Hello,

We sell machines to sign makers, model shops and small furniture workshops. Many of them saw their sheets in half because their laser is too small. Please design an open flatbed CO2 laser cutter and engraver that takes a whole sheet of 1220 x 2440 mm: acrylic, plywood, leather or card, up to 25 mm thick. The heaviest sheet weighs about 90 kg, and two people should be able to slide it in without lifting it over an edge. We expect to sell 200 machines a year at a middle price.

It should cut 8 mm acrylic at 10 mm/s or better, engrave across the sheet at 500 mm/s, travel along it at 300 mm/s, and keep a cut within 0.2 mm of the drawing.

While it runs it must stay inside a floor space of 4 x 2.5 m, with aisles around it, and below 1.3 m with its covers shut, so that the operator can see over it. It may weigh 1,000 kg at most. Floors are uneven, and our customers roll their machines aside when they need the room.

On site there are a 220 V single-phase socket of 16 A, an extraction hose of 150 mm, compressed air up to 6 bar in 6 mm tube, and a separate water chiller with hoses of 8 mm bore.

The shops are dusty. Smoke must be drawn off, and small offcuts must come out without taking the bed apart. The machine will stand in a controlled laser area where everybody wears eye protection. Even so, opening any hinged or lift-off cover must cut the power to drives and laser, and nothing may restart by itself. The emergency stop belongs between 0.6 and 1.7 m above the floor. The laser source wears out, so a technician must be able to replace it on site.

Kind regards

**Design reasoning**

## What a whole sheet asks for

The nozzle must pass every edge of a 1220 x 2440 sheet, so I give it 1320 x 2530 mm between buffers. The main figures are:

- A 90 kg sheet puts 883 N on the bed.
- The moving gantry is estimated at 135 kg. At 400 mm/s it holds ½ × 135 × 0.4² = 10.8 J.
- For 0.2 mm accuracy, one motor step must be well below that.

## Main choices

| Question | Chosen | Alternative | Why the alternative loses |
|---|---|---|---|
| Where the laser sits | On the gantry; at most 2.3 m from first mirror to lens | On the frame | Y travel adds 2.53 m. A first mirror 1 mrad out then moves the beam 2 × 4.8 = 9.6 mm, to the edge of a 20 mm lens, against 4.5 mm |
| Drive along the bed | Two racks | Ball screw | 300 mm/s with a 20 mm lead needs 900 rev/min; a 20 mm screw 2.8 m long whirls near 400 |
| Motors along the bed | One each side | One side only | 450 N acting 791 mm off centre, on blocks 320 mm apart, forces them sideways with 1,110 N |
| Focusing | Lens moves | Bed moves | It would lift 90 kg plus slats, above the hoppers |
| Scrap | Four hoppers | Two hoppers | With the same 222 mm drop, their long slopes would lie at 24° instead of 52° |

The price of the first choice is mass on the gantry: tube and high-voltage supply add about 9 kg. In return, the high-voltage lead never flexes in a cable chain.

## Driving 2.5 m squarely

Each side has a size 20 profile rail, two blocks, a module 1.5 rack and a 24-tooth pinion. A 20:60 belt stage brings a full motor step down from 0.57 mm to 36π/3/200 = 0.19 mm, which the drivers divide further. At 450 N each pinion carries 225 × 0.018 = 4.1 N m, so each motor gives 1.35 N m; its holding torque is 4.5 N m. At 400 mm/s it turns at 640 rev/min and has less, so its torque curve must confirm the 1.35 N m.

Each motor homes on its own sensor, which squares the gantry. Braking from full speed at 450 N takes 10.8/450 = 24 mm, so the sensors respond 25 mm before the buffers. From the required 300 mm/s it takes 14 mm. From 400 mm/s the spare 1 mm is gone in 2.5 ms; the controller's reaction time has to be worked out, and the sensors' lead enlarged if it is longer. At the front buffers, 140 mm stays free between cabinet and lower housings. A gap of 110 mm would be enough for a hand only: an arm needs 120 mm (ISO 13854) after the buffers' squeeze of 12 mm. The other 8 mm are spare, as the squeeze is an estimate.

The cross axis has one rail and a toothed belt. Its step is 100/3/200 = 0.17 mm.

## A straight track on a welded frame

The side beams are 100 x 80 x 5 tube. With half the gantry in the middle of a 1,340 mm span, a beam sags 662 × 1340³/(48 × 210,000 × 1.69 × 10⁶) = 0.09 mm, even if its ends are free to turn. Without the middle legs it would be eight times that.

Welding doesn't leave a seat fit for a rail. Steel pads are therefore welded on and milled after stress relief, in one set-up with the ledges that carry the racks. The long walls beside the bed are bolted on afterwards, out of the cutter's way.

## Sheet, scrap and smoke

Loose knife slats, dropped in on site, stand in three combs. The middle comb takes about 5/8 of the sheet and of 130 kg of slats, 1,350 N, or 169 N on each of its eight M4 screws. Eighteen ball units stand above the slats, by 4 mm at the bed's ends and 11 mm along its sides, so that a sheet rolls in.

Offcuts fall into four drawers that pull out on the left. Between each two cross beams stand two hoppers, whose slopes are welded back to back into a ridge. Slotted guards keep pieces wider than 24 mm out of the fume duct. The duct's bore is 156 mm square; the exhaust spigot, 146 mm inside, is the narrowest section after it.

## Beam and focus

Three 25 mm mirrors lie at the tube's height. A 16 mm beam at 45° covers 22.6 mm of a 23.5 mm window. The lens barrel slides 45 mm and is held by a thumb screw. Its focus reaches from 757 to 802 mm above the floor, and the slats' tops lie at 762 mm.

## Cutting the power

Five coded switches watch the cabinet door, two gantry lids and two end doors. A safety relay drops the contactor ahead of the motor and laser supplies. Only a spring-return rocker resets it, and only if the contactor has really opened. A flow switch blocks the laser when the water stops.

## Making 200 a year

This volume doesn't pay for press tools or castings. Sheet is laser cut and folded, and tube is sawn. Long panels are folded in one length with inside radii of 5 mm or more; away from the middle, the clearance holes of their long screw rows are slots that absorb pitch error over 3 m.

| Pieces | Material | Process |
|---|---|---|
| Beams, legs, sills, duct | mild steel S235 | Sawn, drilled or milled, welded |
| Rail pads, rack ledges | mild steel S235 | Bar, milled on the frame |
| Bed walls, combs, switch brackets | mild steel S235 | Laser cut, folded as needed |
| Hoppers, drawers, covers, cabinet, housings | steel DC01 | Laser cut, folded |
| Gantry lids | aluminium 5052-H32 | Laser cut, folded |
| Gantry beams | aluminium 6063-T6 | Slotted extrusion, sawn |
| Cheeks, saddles, motor plates, mirror mounts | aluminium 6061-T6 | Milled from plate or block |
| Bearing housings, head tube, lens barrel | aluminium 6061-T6 | Turned |
| Pinion shafts, cross-axis shaft | steel C45 | Turned; pinions hobbed and hardened |
| Nozzle, mirror rings | brass C360 | Turned |
| Coloured bands | acrylic | Laser cut |

I buy the rails, racks, motors, belts, pulleys, bearings, cable chains, optics, laser tube, supplies and switchgear. The tube is a 180 W glass one, 80 x 1850 mm.

## Order of assembly

1. Weld the frame, relieve it, mill the rail seats and paint; bolt on the bed walls, feet and castors.
2. Fit rails, racks, stops and buffers.
3. Add combs, rail covers, side panels, chain tray, rear cover and drawers.
4. Hang the cabinet on two bolts, secure it with four more and fit its electrics.
5. Build the gantry on its blocks and square it. Each saddle is dowelled to the cheek it was reamed with.
6. Fit the cross axis, tube, mirrors and head, then cables and hoses.
7. Align the beam, close the cabinet and hood, and test the interlocks.

## Against the brief

- **Sheet 1220 x 2440, 25 mm thick:** met; travel 1320 x 2530, and focus up to 40 mm above the slats. Of the 2,530 mm, 2,480 lie between the sensors, so a whole sheet has to lie about 55 mm behind the bed's middle.
- **90 kg on the bed:** met by combs and screws, with the slats in place; even at 400 MPa an M4 screw shears only at 0.6 × 400 × 8.78 = 2,100 N, against 169 N.
- **Sliding the sheet in:** missed for heavy sheets. A stiff sheet balanced on one row can rest on only two balls, rated 15 kg each. Above 15 kg it needs support until it reaches the slats, since one ball can carry nearly all of it. All ball units must be rated for 90 kg, as two needn't share a sheet evenly; their height has to be set anew, and the folded flanges under them checked for that load.
- **8 mm acrylic at 10 mm/s:** to be tested; I expect about 14.
- **500 and 300 mm/s:** to be tested; the drives are sized for 600 and 400.
- **Within 0.2 mm:** to be tested.
- **4 x 2.5 m:** met; 2,103 mm wide and about 3,630 mm long with the cable chain rolled out at the rear. Open drawers and tube changes use the aisles.
- **Below 1.3 m:** met, 1,143 mm with the lids shut.
- **1,000 kg:** to be tested by weighing; I estimate 840 kg, plus about 130 kg for 86 steel slats. Stronger castors add about 10 kg, which makes 980 kg, only 2% below the limit.
- **Uneven floor:** levelling met by six feet for dips of up to 15 mm: their studs end 160 mm above the floor, the plates that hold them at 145 mm.
- **Rolling aside:** missed over a hump. Winding the feet up by more than 2 mm sets the machine on six castors rated 300 kg each, but on a hump the middle two can carry nearly all of it, about 485 kg each. All six must be rated for 600 kg each: half of the permitted 1,000 kg and a fifth more, as chain tray and fume duct weigh on the right. The foot plates have to be checked for it.
- **220 V, 16 A:** met; 1,950/220 = 8.9 A.
- **Hose, air and water:** met; spigot 150 mm, push-in union for 6 mm tube, tails for 8 mm bore.
- **Dust:** to be tested. The long rails are roofed, but the cross rail lies open toward the front. The cabinet door has no seal at its foot and relies on the filter fan's pressure.
- **Smoke:** to be tested.
- **Offcuts:** met. On the 24° slopes of two hoppers, plywood and leather would stay, and plywood left there can catch fire. The slopes of four drop 222 mm over 175 mm, at 52°, and at the sides over 190 mm, at 49°. There a piece slides up to a friction coefficient of 222/190 = 1.17. In the corners the run is 258 mm, and a piece that leans on both slopes presses on them 1.19 times as hard, so the limit is 222/258/1.19 = 0.72; for plywood and leather I reckon with 0.6 at most. This costs two more drawers and a longer duct. What lands on the beams' flat tops is brushed off through the 26 mm gaps between the slats.
- **Covers and restart:** met in the circuit as long as its one contactor opens; tested on every machine. If it welds shut, an opened cover stops only the controller, so a second contactor must be added in series. The mains ahead of the contactor stays live, so every terminal there is finger-safe (IP2X).
- **Emergency stop:** met; 672 mm, between 600 and 1,700 mm.
- **Replacing the source:** met; the tube slides out through an end door.
- **200 a year:** met by processes without dedicated dies.
- **Middle price:** not costed; parts and labour have to be priced, and the buyer asked for a target.

Two trade-offs remain. The beam is open under the nozzle, so the machine is laser class 4 and depends on the controlled area. A damaged saddle or cheek means replacing both, since they are reamed as a pair.

The model that follows doesn't have the stronger ball units and castors or the second contactor yet. Please hold back its release until all three are worked out, with the flanges and foot plates that carry them.

design.py (build123d, millimetres) builds the pieces and their assembly, and ends with product, the parts list, where each made piece names the folder of its shop programs. Its other words: bodies: what moves as one, the first standing still; joins: how the copies of a body hold; joints: a tree, each at 0 in the pose drawn; stops: copies that meet at the end of a range; couples: gears, screws, belts and cables; springs: their two ends; cables: drawn only; order: each copy with the way it comes from, and how far; show: about six seconds of the product at work; carries: the load of its use; yearly: how many are made in a year; spec: the ratings, loads, sizes and flows of such a product; drives: what moves each axis; tools: tool points with their payload; harnesses: wires and cables with their ends, holds and runs, cut to length; tolerances: datums, sizes and fits that matter, by piece. Part 1 of 14:

FILE: design.py
"""Open flatbed CO2 laser cutter, 1300 x 2500, 180 W. x = 0 is the bed's centre line, y = 0 the cabinet's face."""
import math

from build123d import *


# ---- Sheet and screws
SKIN, SHEET, WALL = 1.5, 2, 3
BEND_R, LONG_BEND_R, RELIEF = 2, 5, 0.5  # inside radii: the long brake has a wider die
EDGE_BREAK = 0.3  # chamfered on the mill; sheet metal blanks are brushed on both faces before they are folded and coated
CLEAR = {3: 3.4, 4: 4.5, 5: 5.5, 6: 6.6, 8: 9}
ROW_SLOT, ROW_MIDDLE = 1.5, 700  # in a long row of screws, the holes outside the middle stretch are slots, so much longer than wide
PITCH = {3: 0.5, 4: 0.7, 5: 0.8, 6: 1, 8: 1.25, 16: 2}
CLINCH = {4: (5.4, 7.9), 5: (6.4, 8.7)}  # self-clinching nuts: shank, body
SIDES = (1, -1)  # right, left

# ---- Frame
FRAME_Y0, FRAME_Y1 = 230, 3410
FRAME_L, FRAME_MID = FRAME_Y1 - FRAME_Y0, (FRAME_Y0 + FRAME_Y1) / 2
BED_X, FRAME_X = 680, 780  # inner and outer face of a side beam
FRAME_TOP, DECK_Z, SKIRT_Z = 675, 750, 110
TUBE, TUBE_WALL, SIDE_WALL = 80, 4, 5  # walls
FRAME_LOW = FRAME_TOP - TUBE
STATIONS = (270, 1610, 2950, 3370)  # cross beams, legs and ties
BED_Y0, BED_Y1, BED_MID = STATIONS[0] + TUBE / 2, STATIONS[2] - TUBE / 2, STATIONS[1]
LEG_X, LEG_OUT = BED_X + TUBE / 2, BED_X + TUBE
LEG_HOLES, SKIRT_SCREW_Z, LEG_BAR, END_LEGS = (305, 430, 555), 250, (20, 8, 380), (1, 4, 5, 8)
SILL_Z0, SILL_Z1 = 145, 205
FOOT_PLATE, FOOT_PLATE_X, FOOT_PLATE_DY = (220, 100, 15), 650, 10
FOOT_Z, FOOT_STUD, FOOT_HOLE = SILL_Z0 - FOOT_PLATE[2], 16, 18
CASTOR_X, CASTOR_HOLES, CASTOR_T = 595, (80, 60), 4
CENTRE_BEAM, CENTRE_WALL = 50, 3
GUSSET, GUSSET_T, GUSSET_SNIPE = 150, 6, 15
SLING_LUG, SLING_R, SLING_EYE, SLING_X, SLING_Z, SLING_SEAM = (60, 60, 15), 25, 28, 600, 636, 6  # a front lug spans the cross beam's flat face; seam: its fillet's leg
BED_WALL_X, BED_WALL_TOP, BED_WALL_L, WALL_FOOT, WALL_HEAD, WALL_NOTCH = 688, 755, FRAME_L - 12, 40, 60, 8
WALL_BOLTS, WALL_BOLT_PITCH, WALL_BOLT_X = 6, 600, 712  # the bed walls are bolted on after the rail seats are milled
COMB_L, COMB_Z, COMB_H, COMB_PITCH, COMB_SLOT = 2580, 686, 55, 30, (5, 14)  # for loose knife slats 4 x 35 x 1360, which are dropped in on site
COMB_RAIL, COMB_RAIL_HOLE = 20, 6  # square tube that sets a side comb out from under the rail cover; the screws pass it with wide play
COMB_SCREWS, COMB_SCREW_PITCH, COMB_SCREW_Z = 8, 360, 705

# ---- Hoppers and extraction
BAY_L = (STATIONS[1] - STATIONS[0] - TUBE) / 2  # two hoppers between each two cross beams, so that their slopes are steep
BAYS = tuple((STATIONS[k] + STATIONS[k + 1] + s * BAY_L) / 2 for k in (0, 1) for s in (-1, 1))
HOPPER_FOLD, HOPPER_LAP = 588, 45
MOUTH_X, MOUTH_Y = 490, 140  # half sizes of a hopper's outlet
DUCT, DUCT_WINDOW = 160, (220, 130, 10)
FUME_GUARD, GUARD_SLOTS, GUARD_SLOT_W, GUARD_BAR = (236, 150, 5), 8, 24, 4  # keeps offcuts out of the fan
GASKET, GASKET_T, GASKET_SQUEEZE = 162, 5, 1.6  # between duct and rear cover
BOX_TOP = SILL_Z1 + DUCT
HOPPER_DROP = HOPPER_FOLD - BOX_TOP - 1
DUCT_X, DUCT_Z, DUCT_Y0, DUCT_Y1 = MOUTH_X + SHEET + DUCT / 2, SILL_Z1 + DUCT / 2, 455, FRAME_Y1 - GASKET_T + GASKET_SQUEEZE
SPIGOT_D, SPIGOT_L = 150, 60  # for exhaust hose 150
DRAWER, DRAWER_FRONT, HANDLE_PITCH, HANDLE_Z = (1240, 268, 60), (310, 190), 128, 315
DRAWER_TRAVEL, DRAWER_STOP, GRIT_ROOM = 1000, (20, 60, 6), 8  # lifted at its handle, a drawer passes its stop
RUNNER, RUNNER_T = 20, 3  # steel angle, welded to the box's side clear of its floor
KEEPER_L, KEEPER_H, KEEPER_LIP, KEEPER_GAP = 1040, 36, 16, 4.5
DRAWER_Z = SILL_Z1 + SHEET + GRIT_ROOM

# ---- Y guides: profile rail 20 with square blocks, rack of module 1.5
PAD_X0, PAD_H, PAD_Y0, PAD_Y1, PAD_THREAD_L = 735, 15, 260, 3400, 14
PAD_TOP = FRAME_TOP + PAD_H
DATUM_H, DATUM_IN = 3, 10  # the shoulder that the right rail lies against
RAIL_W, RAIL_H, RAIL_PITCH, RAIL_SEAT = 20, 17.5, 60, 9
BLOCK_W, BLOCK_L, BLOCK_H, BLOCK_HOLES, NIPPLE_Z = 44, 77.5, 30, (36, 32), 23
RAIL_X, RAIL_Y0, Y_RAIL_L = 757, 390, 2970
MODULE, PINION_TEETH, PINION_FACE = 1.5, 24, 20
PINION_R, TOOTH_PITCH = MODULE * PINION_TEETH / 2, math.pi * MODULE
RACK_W, RACK_H, RACK_TEETH, RACK_HOLE_Z, RACK_HOLES, RACK_HOLE_PITCH, RACK_SEAT = 22, 25, 594, 9, 24, 120, 15
RACK_L = RACK_TEETH * TOOTH_PITCH
RACK_Z = FRAME_TOP + PAD_H / 2 - RACK_HOLE_Z
RACK_LEDGE = (8, 2800, 18.5)  # the rack lies on it; milled in one set-up with the rail's seat
PINION_Z = RACK_Z + RACK_H - MODULE + PINION_R
BUFFER_D, BUFFER_L, BUFFER_STUD = 20, 15, 18
Y_STOP, Y_BUFFER, Y_BUFFER_Z = (40, 30, 55), (25, 25), 731  # two buffers take the gantry's 11 J at full speed in 12 mm, with 21 mm of rail left
Y_STOP_SCREW_X, Y_STOP_SCREWS = 11, 15  # a stop is unscrewed to run the blocks off the rail
DOG, DOG_Z, DOG_LEAD, DOG_GAP = (20, 50, 20), 640, 25, 2.5  # lead: its edge passes the sensor's axis so far before the buffer; braking at the rated force takes 24
Y_SENSORS = {"right home": (1, 150, 0), "left home": (-1, 150, 0), "y limit": (1, 210, 1)}  # side, y on the gantry, end of the travel; each motor homes on its own side

# ---- Covers and chain tray
COVER_X, COVER_W, COVER_L, COVER_LIP = 735, 102, FRAME_L - 2, 12
BALL_PITCH, BALLS, BALL_HOLES = 700, 5, 36
END_BALL_X, END_BALL_IN = (-600, -200, 200, 600), 35
APRON_X, APRON_OVER = 683, 5
PANEL_TOP, PANEL_KNEE, PANEL_STEP, PANEL_R, PANEL_HEM = 624, 602, 552, 10, 18
PANEL_SCREW_Z, PANEL_SCREW_Y = 615, [260 + 500 * k for k in range(7)]
TRAY_X0, TRAY_X1, TRAY_Z0, TRAY_Z1 = LEG_OUT + SKIN, 890, 122, 235
LEDGE_X, LEDGE_Z = 785, 272
TRAY_COVER_Y1, TRAY_COVER_Z0 = 1955, 205
TRAY_SCREW_Y, TRAY_SCREW_X, TRAY_SCREW_Z = [285 + 530 * k for k in range(4)], 776, 222
SHELF_Z, SHELF_Y0, SHELF_LIP, CHAIN_NUT_PLATE = 225, 1920, 25, (95, 70, 5)
TRAY_LID_L, TRAY_LID_X, TRAY_LID_LIP, TRAY_LID_SCREWS, TRAY_LID_SCREW_Z = 220, 787, 30, 160, 207  # the shelf's end lifts out over the bulkheads
PORT_X, PORT_Z, PORT_D, PORT_HOLE, PORT_THREAD_L, PORT_HEX, PUSH_IN_L = (806, 868, 837), 165, 13.16, 13.5, 12, (19, 6), 20  # G1/4 bulkheads: air, water in, water out
# Energy chains: inside height and width, link height, outside width, bend radius, link pitch, bracket length
Y_CHAIN, X_CHAIN = (35, 75, 50, 95, 150, 56, 50), (15, 30, 19, 41, 38, 26, 26)
Y_CHAIN_PARTING, X_CHAIN_PARTING = 45, 108  # up the bend: a chain is two stiff runs that part at this pin, where its links would roll
Y_CHAIN_X, Y_CHAIN_Y, Y_CHAIN_RUN = 836, 2000, 1008
Y_BRACKET_Y, Y_BRACKET_FOOT, Y_CHAIN_END, STRAIN_GAP = 450, 160, 540, 68  # on the gantry; gap: from a chain's end to its clamp
Y_CHAIN_TOP = SHELF_Z + 2 * Y_CHAIN[4] + Y_CHAIN[2]

# ---- Cabinet; x from its own middle
CAB_X, CAB_W, CAB_D, CAB_R = 45, 1700, FRAME_Y0, 35
CAB_H, CAB_MID, CAB_SIDE = DECK_Z - SKIRT_Z, (DECK_Z + SKIRT_Z) / 2, CAB_W / 2
CAB_SEAM = 170  # ground flush
RIM_W, RIM_D, RIM_GAP, DOOR_GAP, DOOR_LIP, LIP_SHORT = 8, 16, 0.5, 2, 14, 30
DOOR_IN = SHEET + RIM_W + DOOR_GAP
DOOR_SEAL_L, SEAL_BEAD, SEAL_BORE, SEAL_FLAG, SEAL_SQUEEZE = (1380, 550), 5, 3, 1.5, 1.6  # on top and sides; at the foot and the corners the fan's pressure keeps dust out
DOOR_W, DOOR_H = CAB_W - 2 * DOOR_IN, CAB_H - 2 * DOOR_IN
DOOR_EASE = 1  # the door's flat bottom corners dip toward the rim as it swings, and are cut back by so much
DOOR_RIB, RIB_FLANGE, RIB_Z = (1525, 60, 20), 15, 480  # hat section, spot welded to the door from stay to stay
BAND_T, BAND_H, BAND_KNEE, BAND_END_Z, BAND_MID_Z = 10, 70, 283, 353, 287
BAND_HOLE_L, BAND_WASHER = 7.7, (7, 3.2, 0.5)  # the band's holes are blind and tapped from behind
LATCH_X, LATCH_Z, LATCH_CUT, LATCH_HOLES, LATCH_AXIS = 787, 647, (22, 72), 84, 28
CAM_W, CAM_T, CAM_REACH, CAM_RAMP, CAM_NOSE = 18, 4, 72, (6, 2.5), 5  # ramps at the sides, wide and high, and at the tip
PIVOT_Y, PIVOT_Z, STAY_X, STAY_T, STAY_R, CHEEK_PLATE, DOOR_SWING = 10, 150, 770, 4, 110, 6, 80
STAY_HEEL, STAY_TOE = 6.5, (10, 12)  # under the pivot; beyond and above the pin
STAY_WAIST, STAY_TOP = (28, 130), (12, 440)  # depth and height of the arm that stiffens the open door
PIVOT_BORE, PIVOT_EDGE, TRACK_W, TRACK_EDGE, CHEEK_SOLE_Y, CHEEK_HEEL = 6.2, 7.5, 6.3, 16, 46, 56  # the sole begins behind the floor's rib; the heel is welded to the back
DOOR_SPRING = (3.2, 24.8, 26)  # wire, mean diameter, coils; each pulls 77 N shut and 296 N open, together 92% of the open door's moment
SPRING_R, SPRING_ANGLE, ANCHOR_Y, SPRING_X = 75, 5, 207, 795.5  # post on the stay and anchor on the cheek, from the pivot
SPRING_POST_D, SPRING_GROOVE, SPRING_LIP, SPRING_HOLE_L = 12, (9, 4), 2, 13
STAY_WASHER, FRICTION_WASHER, DISC_SPRING = (12.5, 6.2, 0.5), (14, 6.2, 1), (12.5, 6.2, 0.35, 0.5)  # 150 N on each stay pin brake the door with about 13 N m
CHEEK_FACE_X = STAY_X + STAY_WASHER[2] + STAY_T
POD_W, POD_Y0, POD_Y1, POD_TOP, POD_SKIRT = 205, 38, 208, 779, 23
POD_X, POD_Y = CAB_SIDE - POD_W / 2, (POD_Y0 + POD_Y1) / 2
KEYPAD, KEYPAD_CUT, KEYPAD_DEPTH, KEYPAD_HOLE = (180, 118, 4), (166, 102), 22, 50
STOP_Y, STOP_Z, HOLE_22 = 123, 672, 22.3
WELL_Y, WELL_Z, WELL_W, WELL_H, WELL_D = 124, 372, 132, 356, 22
WELL_LEDGE, WELL_GAP, WELL_SCREW_IN, GLAND_PLAY = 19, 2.5, 11, 0.3
MAINS_GLAND, SIGNAL_GLAND = (20, 24, 11.5), (16, 20, 8.5)  # thread, across flats, cable
SWITCH_X = CAB_SIDE - WELL_D + SHEET  # face of the switch plate
ROCKER_Z, BREAKER_Z, GLAND_Z, SOCKET_Z = 469, 403, (335, 305), (270, 235)
BREAKER_FRAME = (52, 64, 3)
ROCKER_CUT, BREAKER_CUT, BREAKER_BACK, BREAKER_STUDS, BREAKER_BRACKET = (22, 28.5), (40, 49), 61, 110, (62, 24, 4, 36)  # the breaker stands on the well: with the plate off, its terminals can be reached for wiring
PLATE_Y, PLATE_X, PLATE_Z0, PLATE_Z1 = 205, 690, 280, 710  # mounting plate
PLATE_FOOT_X, PLATE_STUD_X, PLATE_STUD_Z, SOCKET_ROOM = 740, 715, (360, 630), 22  # it hangs on studs of its own, clear of the cabinet's bolts
KEYHOLE, KEYHOLE_DROP = 18, 16  # the cabinet is hung on its two top bolts
TRAY_WINDOW, TRAY_WINDOW_X, TRAY_WINDOW_Z, TRIM_LEG, TRIM_T = (38, 100, 15), 789, 188, 4, 1.2  # cables leave for the tray
UNIT_Z, DIN_X, DIN_L, DIN_H = (360, 625), 500, 300, 7.5  # top-hat rail 35 x 7.5
FAN_CUT, FAN_DEPTH, FAN_Y, FAN_Z = 124, 60, 125, (370, 600)
# Units on the mounting plate: width, height, depth
CONTROLLER, DRIVER, MOTOR_SUPPLY, CONTROL_SUPPLY, FILTER = (270, 110, 35), (52, 130, 97), (225, 124, 41), (129, 97, 30), (70, 75, 45)
SAFETY_RELAY = (130, 97, 60)
# Devices on a rail: width, height, depth of the shoulders, height of the nose, depth
BREAKER_SIZE, CONTACTOR, TERMINAL, END_STOP = (35.6, 85, 44, 45, 68), (45, 85, 68, 51, 97), (19.8, 66, 47, 30, 50), (9.6, 44, 22, 20, 28)
TERMINALS, TERMINAL_X, CONTACTOR_X = ("0V", "+24V", "-48V", "+48V", "PE2", "N2", "L2", "PE", "N1", "L1"), 470, 600
TERMINAL_WAYS, POLE_PITCH, SCREW_PITCH, COIL_DEPTH, BREAKER_ENTRY = [(x, z) for z in (16, 28, 40) for x in (-4, 4)], 15, 7, 25, 16
WIRE_DUCT, WIRE_DUCT_Z, DUCT_SLOT, DUCT_PITCH, DUCT_BEAD = (1320, 60, 80), 485, 12.5, 20, 0.8
SIGNAL_DEPTH, POWER_DEPTH, MOTOR_DEPTH = 16, 40, 64  # three lanes in the duct, from the plate
# Sockets on the side of each unit that faces the duct: across, from the plate, kind, poles
PORTS = {
    "Controller": {**{f"step {n}": (22 * (n - 2) - 100, SIGNAL_DEPTH, "pluggable 3.81", 5) for n in (1, 2, 3)}, "24 V": (-40, SIGNAL_DEPTH, "pluggable 3.81", 2), "gantry": (0, SIGNAL_DEPTH, "pluggable 3.81", 12),
                   "keypad": (40, SIGNAL_DEPTH, "pluggable 3.81", 5), "USB": (80, SIGNAL_DEPTH, "USB-B", 0), "LAN": (120, SIGNAL_DEPTH, "RJ45", 0)},
    "Stepper driver": {"step": (0, SIGNAL_DEPTH, "pluggable 3.81", 5), "48 V": (0, POWER_DEPTH, "pluggable 5.08", 2), "motor": (0, MOTOR_DEPTH, "pluggable 5.08", 5)},
    "Safety relay": {port: (x, SIGNAL_DEPTH, "pluggable 3.81", 2 if port == "24 V" else 4) for port, x in zip(("stop", "door", "guards", "reset", "contacts", "24 V"), range(-50, 51, DUCT_PITCH))},
    "Motor supply": {"mains": (-60, 30, "ferrule", 3), "48 V": (60, 30, "ferrule", 2)},
    "Control supply": {"mains": (-40, 22, "ferrule", 3), "24 V": (40, SIGNAL_DEPTH, "ferrule", 2)},
    "Mains filter": {"line": (-20, 35, "ferrule", 3), "load": (20, 35, "ferrule", 2)}}
CORD_D, GLAND_L, JACKET_IN, COUPLER_L, CONTACTS_L = MAINS_GLAND[2], 24, 37, 24, 44  # cord H07RN-F 3G2.5
CORD_COIL, CORD_COIL_R, CORD_PITCH, CORD_TURNS, CORD_BINDING = (948, 150, 235), 55, 14, 2, 12
EARTH_FLANGE, EARTH_STUD_L, RING_T = 1, 16, 0.8  # weld studs M6

# ---- Gantry; y from its front face
GANTRY_Y, GANTRY_D = 1960, 660
HOUSE_X0, HOUSE_X1, HOUSE_TOP, HOUSE_WAIST, HOUSE_BOTTOM = 805, 1030, 1130, 797, 620
HOUSE_R, WAIST_R, LOWER_Y0, LOWER_Y1, LOWER_R = 28, 20, 70, 570, 12
LOWER_MID = (LOWER_Y0 + LOWER_Y1) / 2
HOUSE_SCREW_DY, BRACKET_SCREW_DY = (-220, -150, 150, 220), (75, 110)  # housing and chain bracket each have their own screws in the cheek
FLASH_T, FLASH_H, FLASH_SKEW = 15, 55, 13
FLASH_LINE = ((75, 805), (195, 805), (420, 915), (GANTRY_D, 915))  # upper edge of the band on an end housing
HATCH_IN, LOCK_Y, LOCK_Z, LOCK_D, LOCK_L, CAM_SQUARE = 36, (82, 578), 1064, 19, 10, 5.5
HATCH_SILL, HOOK_L, HOOK_LEG, HOOK_DROP, HOOK_Y, HOOK_NOTCH = 15, 80, 20, 10, (115, 520), 5  # an end door hangs on two hooks in notches of the sill
LID_Z, LID_GAP, LID_HINGE_Y, LID_HINGE_X, LID_SWING = 1022, 1, (120, 450), 525, 120
HINGE, HINGE_HOLES, HINGE_T, HINGE_PIN_Z = 50, 30, 6, 6.5
LID_BUFFER_IN, LID_GRIP = 45, 20  # grip: a lip along the rear lid's edge
ROOF_LIP, ROOF_SCREW_Y, ROOF_SCREW_Z, NUT_BAR = 25, (140, 170, 277, 400, 430), 1116, (5, 270, 20)  # the outer two screws keep the roof on while a housing is off
BLOCK_Y, FOOT_L, FOOT_T, FOOT_COUNTERBORE, EDGE_HOLE_L = (150, 470), 80, 16, 9.5, {5: 17, 8: 19}
BLOCK_TOP = PAD_TOP + BLOCK_H
CHEEK_X, CHEEK_T, CHEEK_Y0, CHEEK_Y1, CHEEK_TOP = 807, 15, 85, 555, 820
HOOD_X = CHEEK_X - SKIN
INNER_WALL_Z0, INNER_SCREW_Z, INNER_SCREW_Y = 762, 790, (120, 320, 520)
SADDLE_X0, SADDLE_X1, SADDLE_Y0, SADDLE_Y1, SADDLE_T, SADDLE_EAR = 735, 965, 130, 640, 16, (50, 30)
SADDLE_TOP = CHEEK_TOP + SADDLE_T
SADDLE_SCREW_Y, DOWEL_Y, DOWEL_D, DOWEL_L = (245, 330, 415, 500), (275, 470), 6, 24
CABLE_X, CABLE_Y, CABLE_WINDOW = 917, 335, (50, 90, 10)  # cables rise through housing and saddle
GRID, BEAM_L, X_BEAM_Y, TUBE_Y = 40, 1860, 180, 560  # profiles 80 x 80 and 80 x 40 with slots I8
SLOT_MOUTH, SLOT_LIP, SLOT_W, SLOT_FLOOR = 8.2, 4.5, 20, 12.25
X_BEAM_TOP, X_BEAM_BACK = SADDLE_TOP + 2 * GRID, X_BEAM_Y + GRID
BEAM_SCREW_X = (845, 905)
PARTITION_Y, PARTITION_LIP, PARTITION_GAP, HOOD_SCREW_X, HOOD_SCREW_Y = 290, 30, 8, 770, (330, 490, 612, 630)  # gap: leads pass at its ends
PARTITION_TAB, HOOD_HEM, BACK_LAP = (22, 16), 15, 10
FRONT_WINDOW, REAR_WINDOW = (60, 285, 1006), (310, 622, 1061)  # in the inner wall: from, to, top
VENTS, VENT_PITCH, VENT_SLOT, VENT_Z = 20, 16, (90, 5), 110
PINION_Y = 330
RACK_Y0 = GANTRY_Y + PINION_Y - 380 * TOOTH_PITCH

# ---- Axes
HEAD_X, HEAD_Y = -365, 100  # nozzle on the gantry
X_TRAVEL, Y_TRAVEL = 1320, 2530  # from buffer to buffer
ARM_GAP = 140  # between cabinet and lower housing at the front buffers: 120 for an arm, 12 for the buffers' squeeze, 8 spare
X_RANGE = [-X_TRAVEL / 2 - HEAD_X, X_TRAVEL / 2 - HEAD_X]
Y_RANGE = [CAB_D + ARM_GAP - LOWER_Y0 - GANTRY_Y + travel for travel in (0, Y_TRAVEL)]
FOCUS_RANGE = [-35, 10]
X_RAIL_L, X_RAIL_Y, RAIL_NUT_BAR = 1420, X_BEAM_Y - GRID / 2, (12, 6)
X_STOP_T, X_STOP_H, X_STOP_FOOT, X_STOP_R = 20, 46, 30, 9
X_BUFFER_DY, X_SENSOR_DY, X_SENSOR_BACK, SENSOR_D, SENSOR_L = 16, 40, 5, 12, 50  # back: behind the buffer's face, further than a crash squeezes it

# ---- Belt reducers, HTD 5M; z along the output shaft from the carrying plate's far face
BELT_PITCH, BELT_W, BELT_BACK, BELT_LAND, BELT_TOOTH = 5, 15, 1.17, 0.57, 2.06
SMALL_TEETH, LARGE_TEETH, REDUCER_C = 20, 60, 120.8
PULLEY_FACE, PULLEY_FLANGE, SMALL_HUB, LARGE_HUB = 17, 1.5, 8, 10
SHAFT_D, SHOULDER_D, BEARING_D, BEARING_W = 15, 19, 32, 9  # bearing 6002
JOURNAL_D, PULLEY_SEAT_D, BEARING_SEAT_D = 15.01, 14.98, 31.98  # 15 k5, 15 f7, 32 N7
RELIEF_W, RELIEF_D = 1.5, 14.4  # where the grinding wheel runs out
PINION_FILLET = 1.5
CIRCLIP_T, CIRCLIP_GROOVE_D, CIRCLIP_GROOVE_W = 1.2, 33.7, 1.3  # DIN 472, 32 x 1.2
WASHER, STAND_WASHER, END_WASHER = (12, 6.4, 1.6), (16, 8.4, 1.6), (20, 5.3, 1.2)  # outside, bore, thickness
WEDGE_WASHER, SERRATED = (13.5, 8.7, 2.5), {5: (10, 5.3, 0.6), 6: (11, 6.4, 0.7), 8: (15, 8.4, 0.8)}  # the teeth bite through the paint and earth a panel; they are drawn flat
CARTRIDGE_D, CARTRIDGE_L, CARTRIDGE_FLANGE, CARTRIDGE_T, CARTRIDGE_HOLES = 45, 40, 72, 8, 42
MESH_BLOCK, MESH_Z, MESH_HOLES, MESH_SCREW_OUT, MESH_SCREW_L = (36, 12, 12), 51, 22, 5, 25  # its screw feeds the pinion into the rack within the seat's 0.5 of play
KEY, KEY_L, END_HOLE_L = 5, 20, 14  # parallel key 5 x 5
BELT_Z = CARTRIDGE_L + LARGE_HUB + PULLEY_FLANGE + PULLEY_FACE / 2
PULLEY_END = CARTRIDGE_L + LARGE_HUB + PULLEY_FACE + 2 * PULLEY_FLANGE
SHAFT_END = PULLEY_END - 0.5  # short of the pulley's face, so that the end screw clamps pulley, inner rings and spacer
PINION_SHOULDER, BACKLASH = CHEEK_X - FRAME_X - (RACK_W + PINION_FACE) / 2, 0.08
# Stepper motors: side, length, hole square, hole, flange, spigot, spigot height, shaft, shaft length
NEMA_34, NEMA_23 = (86, 80, 69.6, 6.5, 9, 73, 2, 14, 37), (56.4, 76, 47.14, 5.1, 5, 38.1, 1.6, 8, 21)
# Motor plates: side, thickness, spacer square, spacer length
Y_MOUNT, X_MOUNT = (130, 10, 104, 65), (90, 6, 72, 59)
SPACER_D, SPACER_BORE, TAKE_UP = 12, 7, 4
SMALL_R = SMALL_TEETH * BELT_PITCH / (2 * math.pi)
X_DRIVE_X, X_IDLER_X, X_BELT_Y, X_PULLEY_BORE = 880, -860, 200, 10
JACK_T, JACK_EDGE, JACK_HOLE_L, JACK_REACH = 10, 12, 20, 62  # the plate on the X beam's end from which a screw pulls the idler

# ---- Carriage and optics
CARRIAGE_W, CARRIAGE_T, CARRIAGE_Y0, CARRIAGE_Y1 = 80, 8, 70, 275
CARRIAGE_Z = X_BEAM_TOP + BLOCK_H
CARRIAGE_TOP = CARRIAGE_Z + CARRIAGE_T
X_PULLEY_Z = CARRIAGE_TOP + BELT_LAND - SMALL_R
CLAMP, CLAMP_HOLES, CLAMP_CHANNEL = (60, 38, 8), (40, 28), (15.6, 1.6)
BELT_GROOVE, BELT_GROOVES = (3.2, 20, 2.2), 17  # in the carriage, for the teeth of the belt's two ends
X_CHAIN_Y, X_CHAIN_LINKS = 256, 26  # links in its two runs; it is fixed at mid travel and bends to the left
X_CHAIN_Z, X_CHAIN_END = CARRIAGE_Z - 2 * X_CHAIN[4] - X_CHAIN[2], X_CHAIN[6] // 2 - HEAD_X
X_CHAIN_RUN = (X_CHAIN_LINKS * X_CHAIN[5] + X_CHAIN_END) // 2
X_SHELF_X, X_SHELF_Y1, X_SHELF_SCREW_X = (-730, 60), 280, (30, -335, -700)
MIRROR_D, MIRROR_T, MIRROR_RING, MIRROR_LEG = 25, 3, 27, 27  # ring M27 x 1; leg: from the mirror's middle to the block's seats
MOUNT_W, MOUNT_FACE, MOUNT_LIP, MOUNT_BACK, BEAM_BORE, MOUNT_STUD_Z = 54, -6, 2, 10, 17, -27
MIRROR_WINDOW, WINDOW_CHAMFER = 23.5, 1.6  # clear for a beam of 16 at 45 degrees
PULL_GUIDE, PULL_RELIEF, PULL_RELIEF_L = 4.3, 5.5, 10  # a short land guides each spring screw, so that the plate tilts 3 degrees each way
ADJUSTERS, PULL_SCREWS, PULL_SPRING_L = ((20, 20), (20, -20), (-21, 0)), ((0, 20), (0, -20)), 9
RING_NOSE, RING_BORE, KEY_SLOT, PULL_HOLE_L, HEAD_HOLE_L = 1.5, 18, (2, 1), 13, 10.5
OPTIC_Z, MIRROR_X, POST_D, POST_STUD_L, POST_HOLE_L = CARRIAGE_TOP + MIRROR_LEG, -965, 22, 10, 19
THREAD_RELIEF, THREAD_CHAMFER = 2, 0.8  # for pitch 1
LASER_D, LASER_L, LASER_END, LASER_X, TUBE_END_D, TUBE_BARB = 80, 1850, 25, 25, 36, 38
TUBE_NECK_D, TUBE_NECK_L, PORT_IN, BOOT_WALL, BOOT_SKIRT = 32, 75, (55, 20), 4, 25  # the water ports' distances from anode and cathode
LINER_W, LINER_T, LINER_SQUEEZE = 20, 5, 1.4  # sponge, which presses on the glass with under 0.1 MPa
CRADLE_X, CRADLE_W, CRADLE_KNEE, CRADLE_DEEP, CRADLE_LIP, LIP_BORE = 500, 124, 30, 72, 4, 83
CRADLE_BORE, CRADLE_H = LASER_D + 2 * (LINER_T - LINER_SQUEEZE), OPTIC_Z - SADDLE_TOP - GRID
CRADLE_SET, CRADLE_LOCKS, CRADLE_LOCK_Z, LIFT_SCREW, LIFT_HOLE_L = 8, 52, -60, (5, 40, 20, 4), 22  # set: the range up and across
STAND_X0, STAND_X1, STAND_TOP, STAND_SCREW_X = -45, LINER_W / 2 + CRADLE_LIP + WALL, -48, -30
STRAP_T, STRAP_HOLES, STRAP_HOLE_L, STRAP_WALL, STRAP_R = 9, 112, 15, 5, 4.5
HV_SUPPLY, HV_X, HV_Z, HV_HOLES = (350, 243, 97), 450, 975, (310, 200)
HEAD_TUBE_D, HEAD_TUBE_L, HEAD_FLANGE, HEAD_FLANGE_T, HEAD_HOLES = 32, 74, 52, 4, 42
COLLAR_D, COLLAR_L = 40, 28  # round the focus screw
BARREL_D, BARREL_L, BARREL_BORE, BARREL_THREAD, BARREL_THREAD_L = 25, 108, 17, 22, 14  # M22 x 1
NOZZLE_Z, NOZZLE_L, NOZZLE_SPIGOT, ORIFICE, AIR_PORT, AIR_PORT_Z = 798, 30, 7, 2.5, 9.73, -9  # port G1/8
NOZZLE_D, NOZZLE_CONE_Z, NOZZLE_BORES, AIR_FLAT = 32, -17, ((15, -2), (11, -19), (5, -27)), 2  # bores: diameter, where the drill's point begins; they follow the beam's cone
BARREL_Z = NOZZLE_Z + NOZZLE_L
FOCUS_SCREW_Z, FOCUS_GROOVE = 890, 1.5
FOCUS_TRACK, FOCUS_TRACK_W = (FOCUS_SCREW_Z - BARREL_Z - FOCUS_RANGE[1] - 5, FOCUS_SCREW_Z - BARREL_Z - FOCUS_RANGE[0] + 2.5), 6
LENS_D, LENS_T, LENS_FOCUS, LENS_RING_L, LENS_CORD, LENS_GAP = 20, 2, 50.8, 4, 1.5, 1.2
POINTER_D, POINTER_L, POINTER_TILT, POINTER_OFF = 10, 35, 50, 47
HOLDER_Z0, HOLDER_Z1, HOLDER_WALL, HOLDER_FACE = 1, 17, 5, 23  # face: from the pointer's lens to the holder's slanted end
FOCAL_Z = BARREL_THREAD_L + LENS_T / 2 - LENS_FOCUS  # from the barrel's lower end

# ---- Ways of cables and hoses
LINES = {"air": (-34, 6), "signal": (-22.5, 12.5), "power": (-4, 19), "return": (14, 12), "feed": (29, 12)}  # place across the Y chain, diameter
LINE_CLAMP, LINE_CAP_H, LINE_CLAMP_HOLES, LINE_PINCH = (96, 15, 25), 13, 84, 0.4
RISER_X, RISER_Z, RISER_SCREW_X, RISER_SCREWS = CABLE_X - LINE_CLAMP[2], (680, 785), 860, 60
RISER_SKIRT, RISER_GAP = (-95, 120), 2  # from, to; with the chain bracket's foot, the skirt shuts the belt off from the housing's cable opening
FLOOR_Z, FLOOR_Y = SADDLE_TOP + SKIN, {"air": 360, "signal": 425, "power": 455, "return": 490}  # lanes behind the hood's partition
TIE_MOUNT, GROMMET_X, GROMMET_D = (20, 20, 4.5), 130, 20
HEAD_LINE_X, HEAD_TIE_Y, TIE_HOLE, TIE_HOLE_X = -35, 80, 3.5, 29  # from the carriage's right edge over to its left
MOTOR_SOCKET, MOTOR_SOCKET_IN, HV_LEAD_D = (24, 11, 9), 6, 6
HV_SOCKET_D, HV_PLUG = 18, (24, 12, 24)  # M18 x 1.5; the plug's diameter, thread and length beyond the socket
LEAD_POST_AT, LEAD_POST_D, LEAD_POST_L, LEAD_TIE_IN = (860, 485), 16, OPTIC_Z - HV_LEAD_D / 2 - SADDLE_TOP, 5
BARB_D, BARB_NECK, BARB_BORE, BARB_L, BARB_PITCH, BARBS = 9, 8, 6, 20, 4, 3  # for hose 12 x 8
HOSE_END, HOSE_CLIP, CLIP_IN = (12.6, 8.8, 17), (6, 0.6, 0.2, 5), 8  # as stretched: outside, bore, length; clip: width, band, pinch, ears

# ---- Interlocks
GUARD_PAD, GUARD_SWITCH, GUARD_MAGNET, GUARD_HOLES, GUARD_SINK = (40, 15, 12), (40, 14, 12), (36, 14, 12), 24, (6.2, 3.2)
GUARD_GAP, GUARD_STACK = 3, GUARD_PAD[2] + GUARD_MAGNET[2]  # each switch lies at its guard's opening edge: on within 5, off beyond 15
FRONT_SWITCH_Y, FRONT_PAD_Z, REAR_SWITCH_Y, LID_TIE_Z, DOOR_SWITCH_Y, DOOR_SWITCH_Z, CAB_SWITCH_X, CAB_MAGNET_Z = 24, 1064, 575, 1092, 200, 1056, 660, 726
SWITCH_OFF, DOOR_SWITCH_X, SWITCH_BRACKET = GUARD_STACK + GUARD_GAP + GUARD_SWITCH[1] / 2, HOUSE_X1 - 2 * GUARD_STACK - GUARD_GAP, (27, 50, 85)
FLOW_SWITCH, FLOW_SWITCH_X, FLOW_HOLES = (50, 22, 24), -200, 34
BOARD, BOARD_R, BOARD_X, BOARD_Z, STANDOFF, PLUG_PITCH = (280, 70, 1.6), 3, 0, 1060, (4.2, 12), 3.81
BOARD_HOLE, BOARD_HOLES = 3.2, [(-123, -16), (-41, -16), (41, -16), (123, -16), (-123, 29), (123, 29)]
REGULATOR_AT, REGULATOR_HOLE = (32.5, 23), 3.5  # under the tab of a TO-220
GUARDS = {title: (f"GUARD_A{n}", f"GUARD_A{n + 1}", f"GUARD_B{n}", f"GUARD_B{n + 1}") for n, title in enumerate(("right door", "left door", "front lid", "rear lid"))}  # two channels, each through all four
LIMITS = {"right sensor": "X_MAX", "right home": "Y1_HOME", "y limit": "Y_MAX", "left sensor": "X_MIN", "left home": "Y2_HOME"}
PLUG_NETS = {"laser": ("FIRE", "PROTECT", "LASER_GND", "POWER", "SCREEN"), "controller": ("SUPPLY", "GND", *LIMITS.values(), "WATER_OK", "FIRE", "POWER", "LASER_GND", "SCREEN"),
             "guards": ("GUARD_A0", "GUARD_A4", "GUARD_B0", "GUARD_B4"), "pointer": ("+5V", "GND"), "flow": ("+24V", "FLOW"), **GUARDS, **{title: ("+24V", f"{net}_SENSOR", "GND") for title, net in LIMITS.items()}}
BOARD_PLUGS = {title: PLUG_NETS[title] for title in ("laser", "right sensor", "guards", "controller", "right home", "y limit", "right door", "pointer", "flow",
                                                     "left sensor", "left home", "left door", "front lid", "rear lid")}
PLUG_ROOM = [PLUG_PITCH * (len(nets) + 1) for nets in BOARD_PLUGS.values()]
PLUG_X = {title: sum(PLUG_ROOM[:k]) + (PLUG_ROOM[k] - sum(PLUG_ROOM)) / 2 for k, title in enumerate(BOARD_PLUGS)}

UP = (Align.CENTER, Align.CENTER, Align.MIN)
DOWN = (Align.CENTER, Align.CENTER, Align.MAX)
CUT = Mode.SUBTRACT


# ================================================================ Places and features
def at(x, y, z, way="+Z", across=None):
    """A place whose z axis points along way, and whose x axis along across."""
    unit = lambda word: tuple(float(word[0] + "1") * (a == word[1]) for a in "XYZ")
    return Location(Plane((x, y, z), x_dir=unit(across or ("+Y" if way[1] == "X" else "+X")), z_dir=unit(way)))


def on(homes, pattern):
    """A pattern of places, repeated on each home."""
    return [home * place for home in homes for place in pattern]


def seen(home, places):
    """Places in the coordinates of the piece that stands at home."""
    return [home.inverse() * place for place in places]


def four(dx, dy, z=0, way="+Z"):
    return [at(a * dx / 2, b * dy / 2, z, way) for a in SIDES for b in SIDES]


def row(count, pitch):
    return [(k - (count - 1) / 2) * pitch for k in range(count)]


def polar(radius, angle):
    return radius * math.cos(math.radians(angle)), radius * math.sin(math.radians(angle))


def slab(x0, x1, y0, y1, z0, z1, mode=Mode.ADD):
    with Locations(((x0 + x1) / 2, (y0 + y1) / 2, (z0 + z1) / 2)):
        Box(abs(x1 - x0), abs(y1 - y0), abs(z1 - z0), mode=mode)


def disc(d, z0, z1, mode=Mode.ADD, places=(Pos(),)):
    with Locations(*on(places, [Pos(0, 0, z0)])):
        Cylinder(d / 2, z1 - z0, align=UP, mode=mode)


def drill(places, d, depth):
    disc(d, -depth, 0, CUT, places)


def screw_row(places, d, depth, along=(0, 1, 0)):
    """Clearance holes along a long piece: round in its middle, where they locate it, and slotted toward its ends, where the pitch scatters."""
    for place in places:
        with BuildSketch(Plane(place.position, x_dir=along, z_dir=place.z_axis.direction)) as hole:
            if abs(place.position.dot(Vector(along))) < ROW_MIDDLE / 2:
                Circle(d / 2)
            else:
                SlotCenterToCenter(ROW_SLOT, d)
        extrude(hole.sketch, amount=-depth, mode=CUT)


def drill_point(d):
    """The length of a drill's 118 degree point."""
    return d / 2 / math.tan(math.radians(59))


def hexagon(flats, z0, z1, mode=Mode.ADD):
    prism("Z", [polar(flats / math.sqrt(3), 60 * k) for k in range(6)], z0, z1, mode)


def box_outline(u0, u1, v0, v1, radius=0):
    return [(u0, v0, radius), (u1, v0, radius), (u1, v1, radius), (u0, v1, radius)]


def centred(w, h, radius=0, u=0, v=0):
    return box_outline(u - w / 2, u + w / 2, v - h / 2, v + h / 2, radius)


def outline_sketch(corners, plane):
    """A closed outline of corners (u, v) or (u, v, radius)."""
    points, knees = [Vector(*c[:2]) for c in corners], []
    for k, corner in enumerate(corners):
        here, radius = points[k], corner[2] if len(corner) > 2 else 0
        back, ahead = (points[k - 1] - here).normalized(), (points[(k + 1) % len(points)] - here).normalized()
        half = math.radians(back.get_angle(ahead)) / 2
        knees.append([here + back * radius / math.tan(half), here + (back + ahead).normalized() * (radius / math.sin(half) - radius), here + ahead * radius / math.tan(half)] if radius else [here])
    edges = [Edge.make_three_point_arc(*knee) for knee in knees if len(knee) == 3]
    edges += [Edge.make_line(knees[k - 1][-1], knee[0]) for k, knee in enumerate(knees) if (knee[0] - knees[k - 1][-1]).length > 1e-6]
    face = Face(Wire(edges) if any(len(knee) == 3 for knee in knees) else Wire.make_polygon(points))
    with BuildSketch(plane) as sketch:
        add(face)
    return sketch.sketch


def prism(axis, corners, start, end, mode=Mode.ADD):
    """An outline extruded along an axis. Its corners are (y, z) for X, (x, z) for Y and (x, y) for Z."""
    plane, way = {"X": (Plane.YZ.offset(start), (1, 0, 0)), "Y": (Plane.XZ.offset(-start), (0, 1, 0)), "Z": (Plane.XY.offset(start), (0, 0, 1))}[axis]
    extrude(outline_sketch(corners, plane), amount=end - start, dir=way, mode=mode)


def turned(corners, mode=Mode.ADD):
    """A profile of corners (r, z), revolved about z."""
    revolve(outline_sketch(corners, Plane.XZ), Axis.Z, mode=mode)


def folded(axis, line, t, start, end, inside=BEND_R):
    """Sheet bent along a line, the metal to its left. A corner may give its outside radius."""
    points = [Vector(*c[:2]) for c in line]
    lefts = [Vector(0, 0, 1).cross((b - a).normalized()) for a, b in zip(points, points[1:])]
    near, far = [], []
    for k, corner in enumerate(line):
        before, after = lefts[max(k - 1, 0)], lefts[min(k, len(lefts) - 1)]
        other, turn = points[k] + (before + after) * (t / (1 + before.dot(after))), before.cross(after).Z
        outside = corner[2] if len(corner) > 2 else max(inside, t) + t
        radii = (0, 0) if abs(turn) < 1e-9 else (outside, outside - t) if turn > 0 else (outside - t, outside)
        near.append((*corner[:2], radii[0]))
        far.append((other.X, other.Y, radii[1]))
    prism(axis, near + far[::-1], start, end)


def pan(w, h, depth, t, inside=BEND_R):
    """A tray on z = 0 with four edges folded up and its corners relieved."""
    for axis, across, along in (("Y", w / 2, h / 2), ("X", h / 2, w / 2)):
        folded(axis, [(-across, depth), (-across, 0), (across, 0), (across, depth)], t, *row(2, 2 * (along - inside - t) - RELIEF), inside)


def hollow_section(axis, w, h, wall, length):
    prism(axis, centred(w, h, 2 * wall), -length / 2, length / 2)
    prism(axis, centred(w - 2 * wall, h - 2 * wall, wall), -length / 2, length / 2, CUT)


def left_hand(right):
    with BuildPart() as left:
        add(right)
        mirror(about=Plane.YZ, mode=Mode.REPLACE)
    return left.part


def rail_holes(length):
    """Along a profile rail from its first end."""
    return list(range(20, length - 7, RAIL_PITCH))


def chain_holes(chain):
    return [Pos(-chain[6] / 2, s * (chain[1] / 2 - 7), (chain[2] - chain[0]) / 2) for s in SIDES]


def port_place(name, port):
    """The mouth of a unit's socket, on the unit."""
    across, depth, *_ = PORTS[name][port]
    return at(across, -UNITS[name][0][1] / 2, depth, "-Y")


def motor_socket(size):
    return at(0, size[0] / 2 + MOTOR_SOCKET[2], MOTOR_SOCKET_IN - size[1], "+Y")


def pole_row(size, side, depth=None):
    """The middle of the wire entries in the top (1) or bottom (-1) of a device on a rail."""
    return at(0, side * size[1] / 2, depth or 0.55 * size[2], "+Y" if side > 0 else "-Y")


def lug_holes(unit):
    return four(unit[0] - 24, unit[1] + 12, SHEET)


# ================================================================ Where each copy stands
AT = {}
CABINET, GANTRY = Pos(CAB_X, 0, 0), Pos(0, GANTRY_Y, 0)
FLIP = Rot(0, 180, 0)
TURN = {1: Rot(0, 0, 0), -1: Rot(0, 0, 180)}
OUT, IN = {1: "+X", -1: "-X"}, {1: "-X", -1: "+X"}

# ---- Frame
AT["Sill"] = [Pos(s * LEG_X, FRAME_MID, (SILL_Z0 + SILL_Z1) / 2) for s in SIDES]
AT["Tie"] = [Pos(0, y, (SILL_Z0 + SILL_Z1) / 2) for y in STATIONS]
AT["Leg"] = [Pos(s * LEG_X, y, (SILL_Z1 + FRAME_LOW) / 2) for s in SIDES for y in STATIONS]
AT["Leg nut bar"] = [AT["Leg"][n - 1] * Pos(0, s * (TUBE_WALL + (LEG_BAR[1] - TUBE) / 2), 0) for n, s in zip(END_LEGS, 2 * SIDES)]
AT["Right side beam"], AT["Left side beam"] = ([Pos(s * (BED_X + FRAME_X) / 2, FRAME_MID, FRAME_TOP - TUBE / 2)] for s in SIDES)
AT["Cross beam"] = [Pos(0, y, FRAME_TOP - TUBE / 2) for y in STATIONS]
GUSSET_SEATS = [(s, k, way) for s in SIDES for k, ways in enumerate((["+Y"], ["-Y", "+Y"], ["-Y"], [])) for way in (IN[s], *ways)]  # side, station, the way from the leg
AT["Gusset"] = [at(s * LEG_X, STATIONS[k], FRAME_LOW, "-Z", way) * Pos(TUBE / 2, 0, 0) for s, k, way in GUSSET_SEATS]
AT["Centre beam"] = [Pos(0, BED_MID, FRAME_TOP + CENTRE_BEAM / 2)]
AT["Right rail pad"], AT["Left rail pad"] = ([Pos(s * RAIL_X, PAD_Y0, FRAME_TOP + PAD_H / 2)] for s in SIDES)
AT["Sling lug"] = [at(s * SLING_X, BED_Y0, SLING_Z, "+Y", "+Z") for s in SIDES] + [Pos(s * SLING_X, STATIONS[3], FRAME_TOP) for s in SIDES]
AT["Right bed wall"], AT["Left bed wall"] = ([Pos(s * BED_WALL_X, FRAME_MID, FRAME_TOP)] for s in SIDES)
AT["Bed wall bolt"] = [Pos(s * WALL_BOLT_X, FRAME_MID + y, FRAME_TOP + WALL) for s in SIDES for y in row(WALL_BOLTS, WALL_BOLT_PITCH)]
AT["End wall"] = [Pos(0, BED_Y0, FRAME_TOP) * TURN[-1], Pos(0, BED_Y1, FRAME_TOP)]
AT["Foot plate"] = [Pos(s * FOOT_PLATE_X, y + FOOT_PLATE_DY, (FOOT_Z + SILL_Z0) / 2) * Rot(0, 90 - 90 * s, 0) for s in SIDES for y in STATIONS[:3]]
AT["Levelling foot"] = [Pos(s * LEG_X, y + FOOT_PLATE_DY, 0) for s in SIDES for y in STATIONS[:3]]
AT["Foot nut"] = on(AT["Levelling foot"], [at(0, 0, FOOT_Z, "-Z")])
AT["Castor fork"] = AT["Castor wheel"] = [Pos(s * CASTOR_X, y + FOOT_PLATE_DY, FOOT_Z) * TURN[s] for s in SIDES for y in STATIONS[:3]]
AT["Castor bolt"] = on(AT["Castor fork"], four(*CASTOR_HOLES, -CASTOR_T, "-Z"))
AT["Hopper slope"] = [Pos(0, y - s * BAY_L / 2, HOPPER_FOLD) * TURN[s] for y in BAYS for s in SIDES]
AT["Hopper end"] = [Pos(s * BED_X, y, HOPPER_FOLD) * Rot(0, 0, 90 * s) for y in BAYS for s in SIDES]
AT["Scrap box"] = [Pos(-LEG_OUT, y, SILL_Z1) for y in BAYS]
AT["Scrap box top"] = [Pos(-LEG_OUT, y, BOX_TOP) for y in BAYS]
AT["Fume duct"] = [Pos(DUCT_X, (DUCT_Y0 + DUCT_Y1) / 2, DUCT_Z)]
AT["Duct cap"] = [at(DUCT_X, DUCT_Y0, DUCT_Z, "-Y")]
AT["Fume guard"] = [at(DUCT_X - DUCT / 2, y, DUCT_Z, "-X") for y in BAYS]
AT["Duct gasket"] = [at(DUCT_X, FRAME_Y1, DUCT_Z, "-Y")]
AT["Drawer runner"] = [Pos(DRAWER[0] / 2 - LEG_OUT, y - s * MOUTH_Y, DRAWER_Z - RUNNER_T) * TURN[s] for y in BAYS for s in SIDES]
AT["Drawer keeper"] = [Pos(DRAWER[0] - LEG_OUT - KEEPER_L / 2, y - s * MOUTH_Y, DRAWER_Z + DRAWER[2] + KEEPER_GAP) * TURN[s] for y in BAYS for s in SIDES]
AT["Drawer stop"] = [Pos(DRAWER_STOP[0] / 2 - LEG_OUT + x, y, z) for x, z in ((0, DRAWER_Z - GRIT_ROOM), (DRAWER_TRAVEL + DRAWER_STOP[0], DRAWER_Z - DRAWER_STOP[2])) for y in BAYS]  # in the boxes, under the drawers
AT["Scrap drawer"] = [Pos(DRAWER[0] / 2 - TRAY_X0, y, DRAWER_Z) for y in BAYS]
AT["Drawer front"] = [at(-TRAY_X0, y, DUCT_Z, "-X") for y in BAYS]
AT["Drawer handle"] = [at(-TRAY_X0 - SHEET, y, HANDLE_Z, "-X") for y in BAYS]
AT["Handle screw"] = on(AT["Drawer handle"], [at(x, 0, -SHEET, "-Z") for x in row(2, HANDLE_PITCH)])
AT["Comb rail"] = [Pos(s * (BED_WALL_X - COMB_RAIL / 2), BED_MID, COMB_SCREW_Z) for s in SIDES]
COMB_FACES = ((BED_WALL_X - COMB_RAIL, -1), (COMB_RAIL - BED_WALL_X, 1), (-CENTRE_BEAM / 2, -1))
AT["Slat comb"] = [Pos(x + s * WALL / 2, BED_MID, COMB_Z) for x, s in COMB_FACES]
AT["Side comb screw"], AT["Comb screw"] = ([at(x + s * WALL, BED_MID + y, COMB_SCREW_Z, OUT[s]) for x, s in faces for y in row(COMB_SCREWS, COMB_SCREW_PITCH)] for faces in (COMB_FACES[:2], COMB_FACES[2:]))

# ---- Y guides
AT["Y rail"] = [at(s * RAIL_X, RAIL_Y0, PAD_TOP, "+Z", "+Y") for s in SIDES]
AT["Y rail screw"] = on(AT["Y rail"], [Pos(x, 0, RAIL_SEAT) for x in rail_holes(Y_RAIL_L)])
AT["Y block"] = [GANTRY * at(s * RAIL_X, y, PAD_TOP, "+Z", outward) for s in SIDES for y, outward in zip(BLOCK_Y, ("-Y", "+Y"))]
NIPPLE_SEAT = [at(BLOCK_L / 2, 0, NIPPLE_Z, "+X")]
AT["Rack"] = [Pos(s * FRAME_X, RACK_Y0 + RACK_L / 2, RACK_Z) * TURN[s] for s in SIDES]
AT["Rack ledge"] = on(AT["Rack"], [Pos(RACK_LEDGE[0] / 2, 0, 0)])

RACK_PATTERN = [at(RACK_SEAT, y, RACK_HOLE_Z, "+X") for y in row(RACK_HOLES, RACK_HOLE_PITCH)]
AT["Rack screw"] = on(AT["Rack"], RACK_PATTERN)
Y_ENDS = ((GANTRY_Y + BLOCK_Y[0] - FOOT_L / 2 + Y_RANGE[0] - Y_BUFFER[1], "+Y"), (GANTRY_Y + BLOCK_Y[1] + FOOT_L / 2 + Y_RANGE[1] + Y_BUFFER[1], "-Y"))
AT["Y buffer"] = [at(s * RAIL_X, y, Y_BUFFER_Z, way) for s in SIDES for y, way in Y_ENDS]
AT["Y stop block"] = [Pos(s * RAIL_X, y - end * Y_STOP[1] / 2, PAD_TOP) * TURN[s] for s in SIDES for (y, _), end in zip(Y_ENDS, SIDES)]
Y_STOP_PATTERN = [Pos(Y_STOP_SCREW_X, y, Y_STOP[2]) for y in row(2, Y_STOP_SCREWS)]
AT["Y stop screw"] = on(AT["Y stop block"], Y_STOP_PATTERN)
AT["Sensor dog"] = [Pos(s * (FRAME_X + DOG[0] / 2), GANTRY_Y + y + Y_RANGE[end] - SIDES[end] * (DOG[1] / 2 - DOG_LEAD), DOG_Z) for s, y, end in Y_SENSORS.values()]

# ---- Covers and chain tray
AT["Rail cover"] = [Pos(s * COVER_X, FRAME_MID, BED_WALL_TOP + SHEET) * FLIP for s in SIDES]
SIDE_BALLS = on(AT["Rail cover"], [at(0, y, 0, "-Z", "+Y") for y in row(BALLS, BALL_PITCH)])
FRONT_BALLS, REAR_BALLS = ([Pos(x, y, DECK_Z) for x in END_BALL_X] for y in (BED_Y0 - END_BALL_IN, BED_Y1 + END_BALL_IN))
BALL_PATTERN = [Pos(x, 0, 1.5) for x in row(2, BALL_HOLES)]
AT["Ball unit"] = SIDE_BALLS + FRONT_BALLS + REAR_BALLS
AT["Ball unit screw"] = on(AT["Ball unit"], BALL_PATTERN)
AT["Right side panel"], AT["Left side panel"] = ([Pos(s * LEG_OUT, FRAME_MID, 0)] for s in SIDES)
AT["Panel screw"] = [at(s * (FRAME_X + SKIN), y, PANEL_SCREW_Z, OUT[s]) for s in SIDES for y in PANEL_SCREW_Y]
AT["Skirt washer"] = [at(x, y, SKIRT_SCREW_Z, way) for x, way in ((TRAY_X0 + SHEET, "+X"), (-TRAY_X0, "-X")) for y in STATIONS]
AT["Skirt screw"] = on(AT["Skirt washer"], [Pos(0, 0, SERRATED[6][2])])
AT["Rear cover"] = [Pos(0, FRAME_Y1, 0)]
AT["Rear cover screw"] = [at(s * LEG_X, FRAME_Y1 + SHEET, z, "+Y") for s in SIDES for z in LEG_HOLES]
AT["Exhaust spigot"] = [at(DUCT_X, FRAME_Y1 + SHEET, DUCT_Z, "+Y")]
AT["Chain tray"] = [Pos(TRAY_X0, FRAME_MID, 0)]
AT["Tray cover"] = [Pos(TRAY_X0, FRAME_Y0, 0)]
AT["Tray shelf"] = [Pos(TRAY_X0 + SHEET, SHELF_Y0, SHELF_Z)]
AT["Chain nut plate"] = [Pos(Y_CHAIN_X, SHELF_Y0 + CHAIN_NUT_PLATE[1] / 2, SHELF_Z - SHEET)]
AT["Tray end"] = [Pos(TRAY_X0, FRAME_Y1, 0)]
AT["Tray lid"] = [Pos(TRAY_X1 - SHEET, FRAME_Y1 - 1 - TRAY_LID_L / 2, SHELF_Z)]
AT["Tray lid screw"] = on(AT["Tray lid"], [at(SHEET, y, TRAY_LID_SCREW_Z - SHELF_Z, "+X") for y in row(2, TRAY_LID_SCREWS)])
AT["Tray lid nut"] = on(AT["Tray lid screw"], [at(0, 0, -2 * SHEET, "-Z")])
AT["Tray cover screw"] = [at(TRAY_X1 + SKIN, y, TRAY_SCREW_Z, "+X") for y in TRAY_SCREW_Y] + [at(TRAY_SCREW_X, y, LEDGE_Z + SKIN) for y in TRAY_SCREW_Y]
AT["Tray nut"] = on(AT["Tray cover screw"], [at(0, 0, -SKIN - SHEET, "-Z")])
BULKHEADS = [at(x, FRAME_Y1 + SHEET, PORT_Z, "+Y") for x in PORT_X]
AT["Air bulkhead"], AT["Water bulkhead"] = BULKHEADS[:1], BULKHEADS[1:]
BEHIND_SHEET = [at(0, 0, -SHEET, "-Z")]
AT["Bulkhead nut"] = on(BULKHEADS, BEHIND_SHEET)
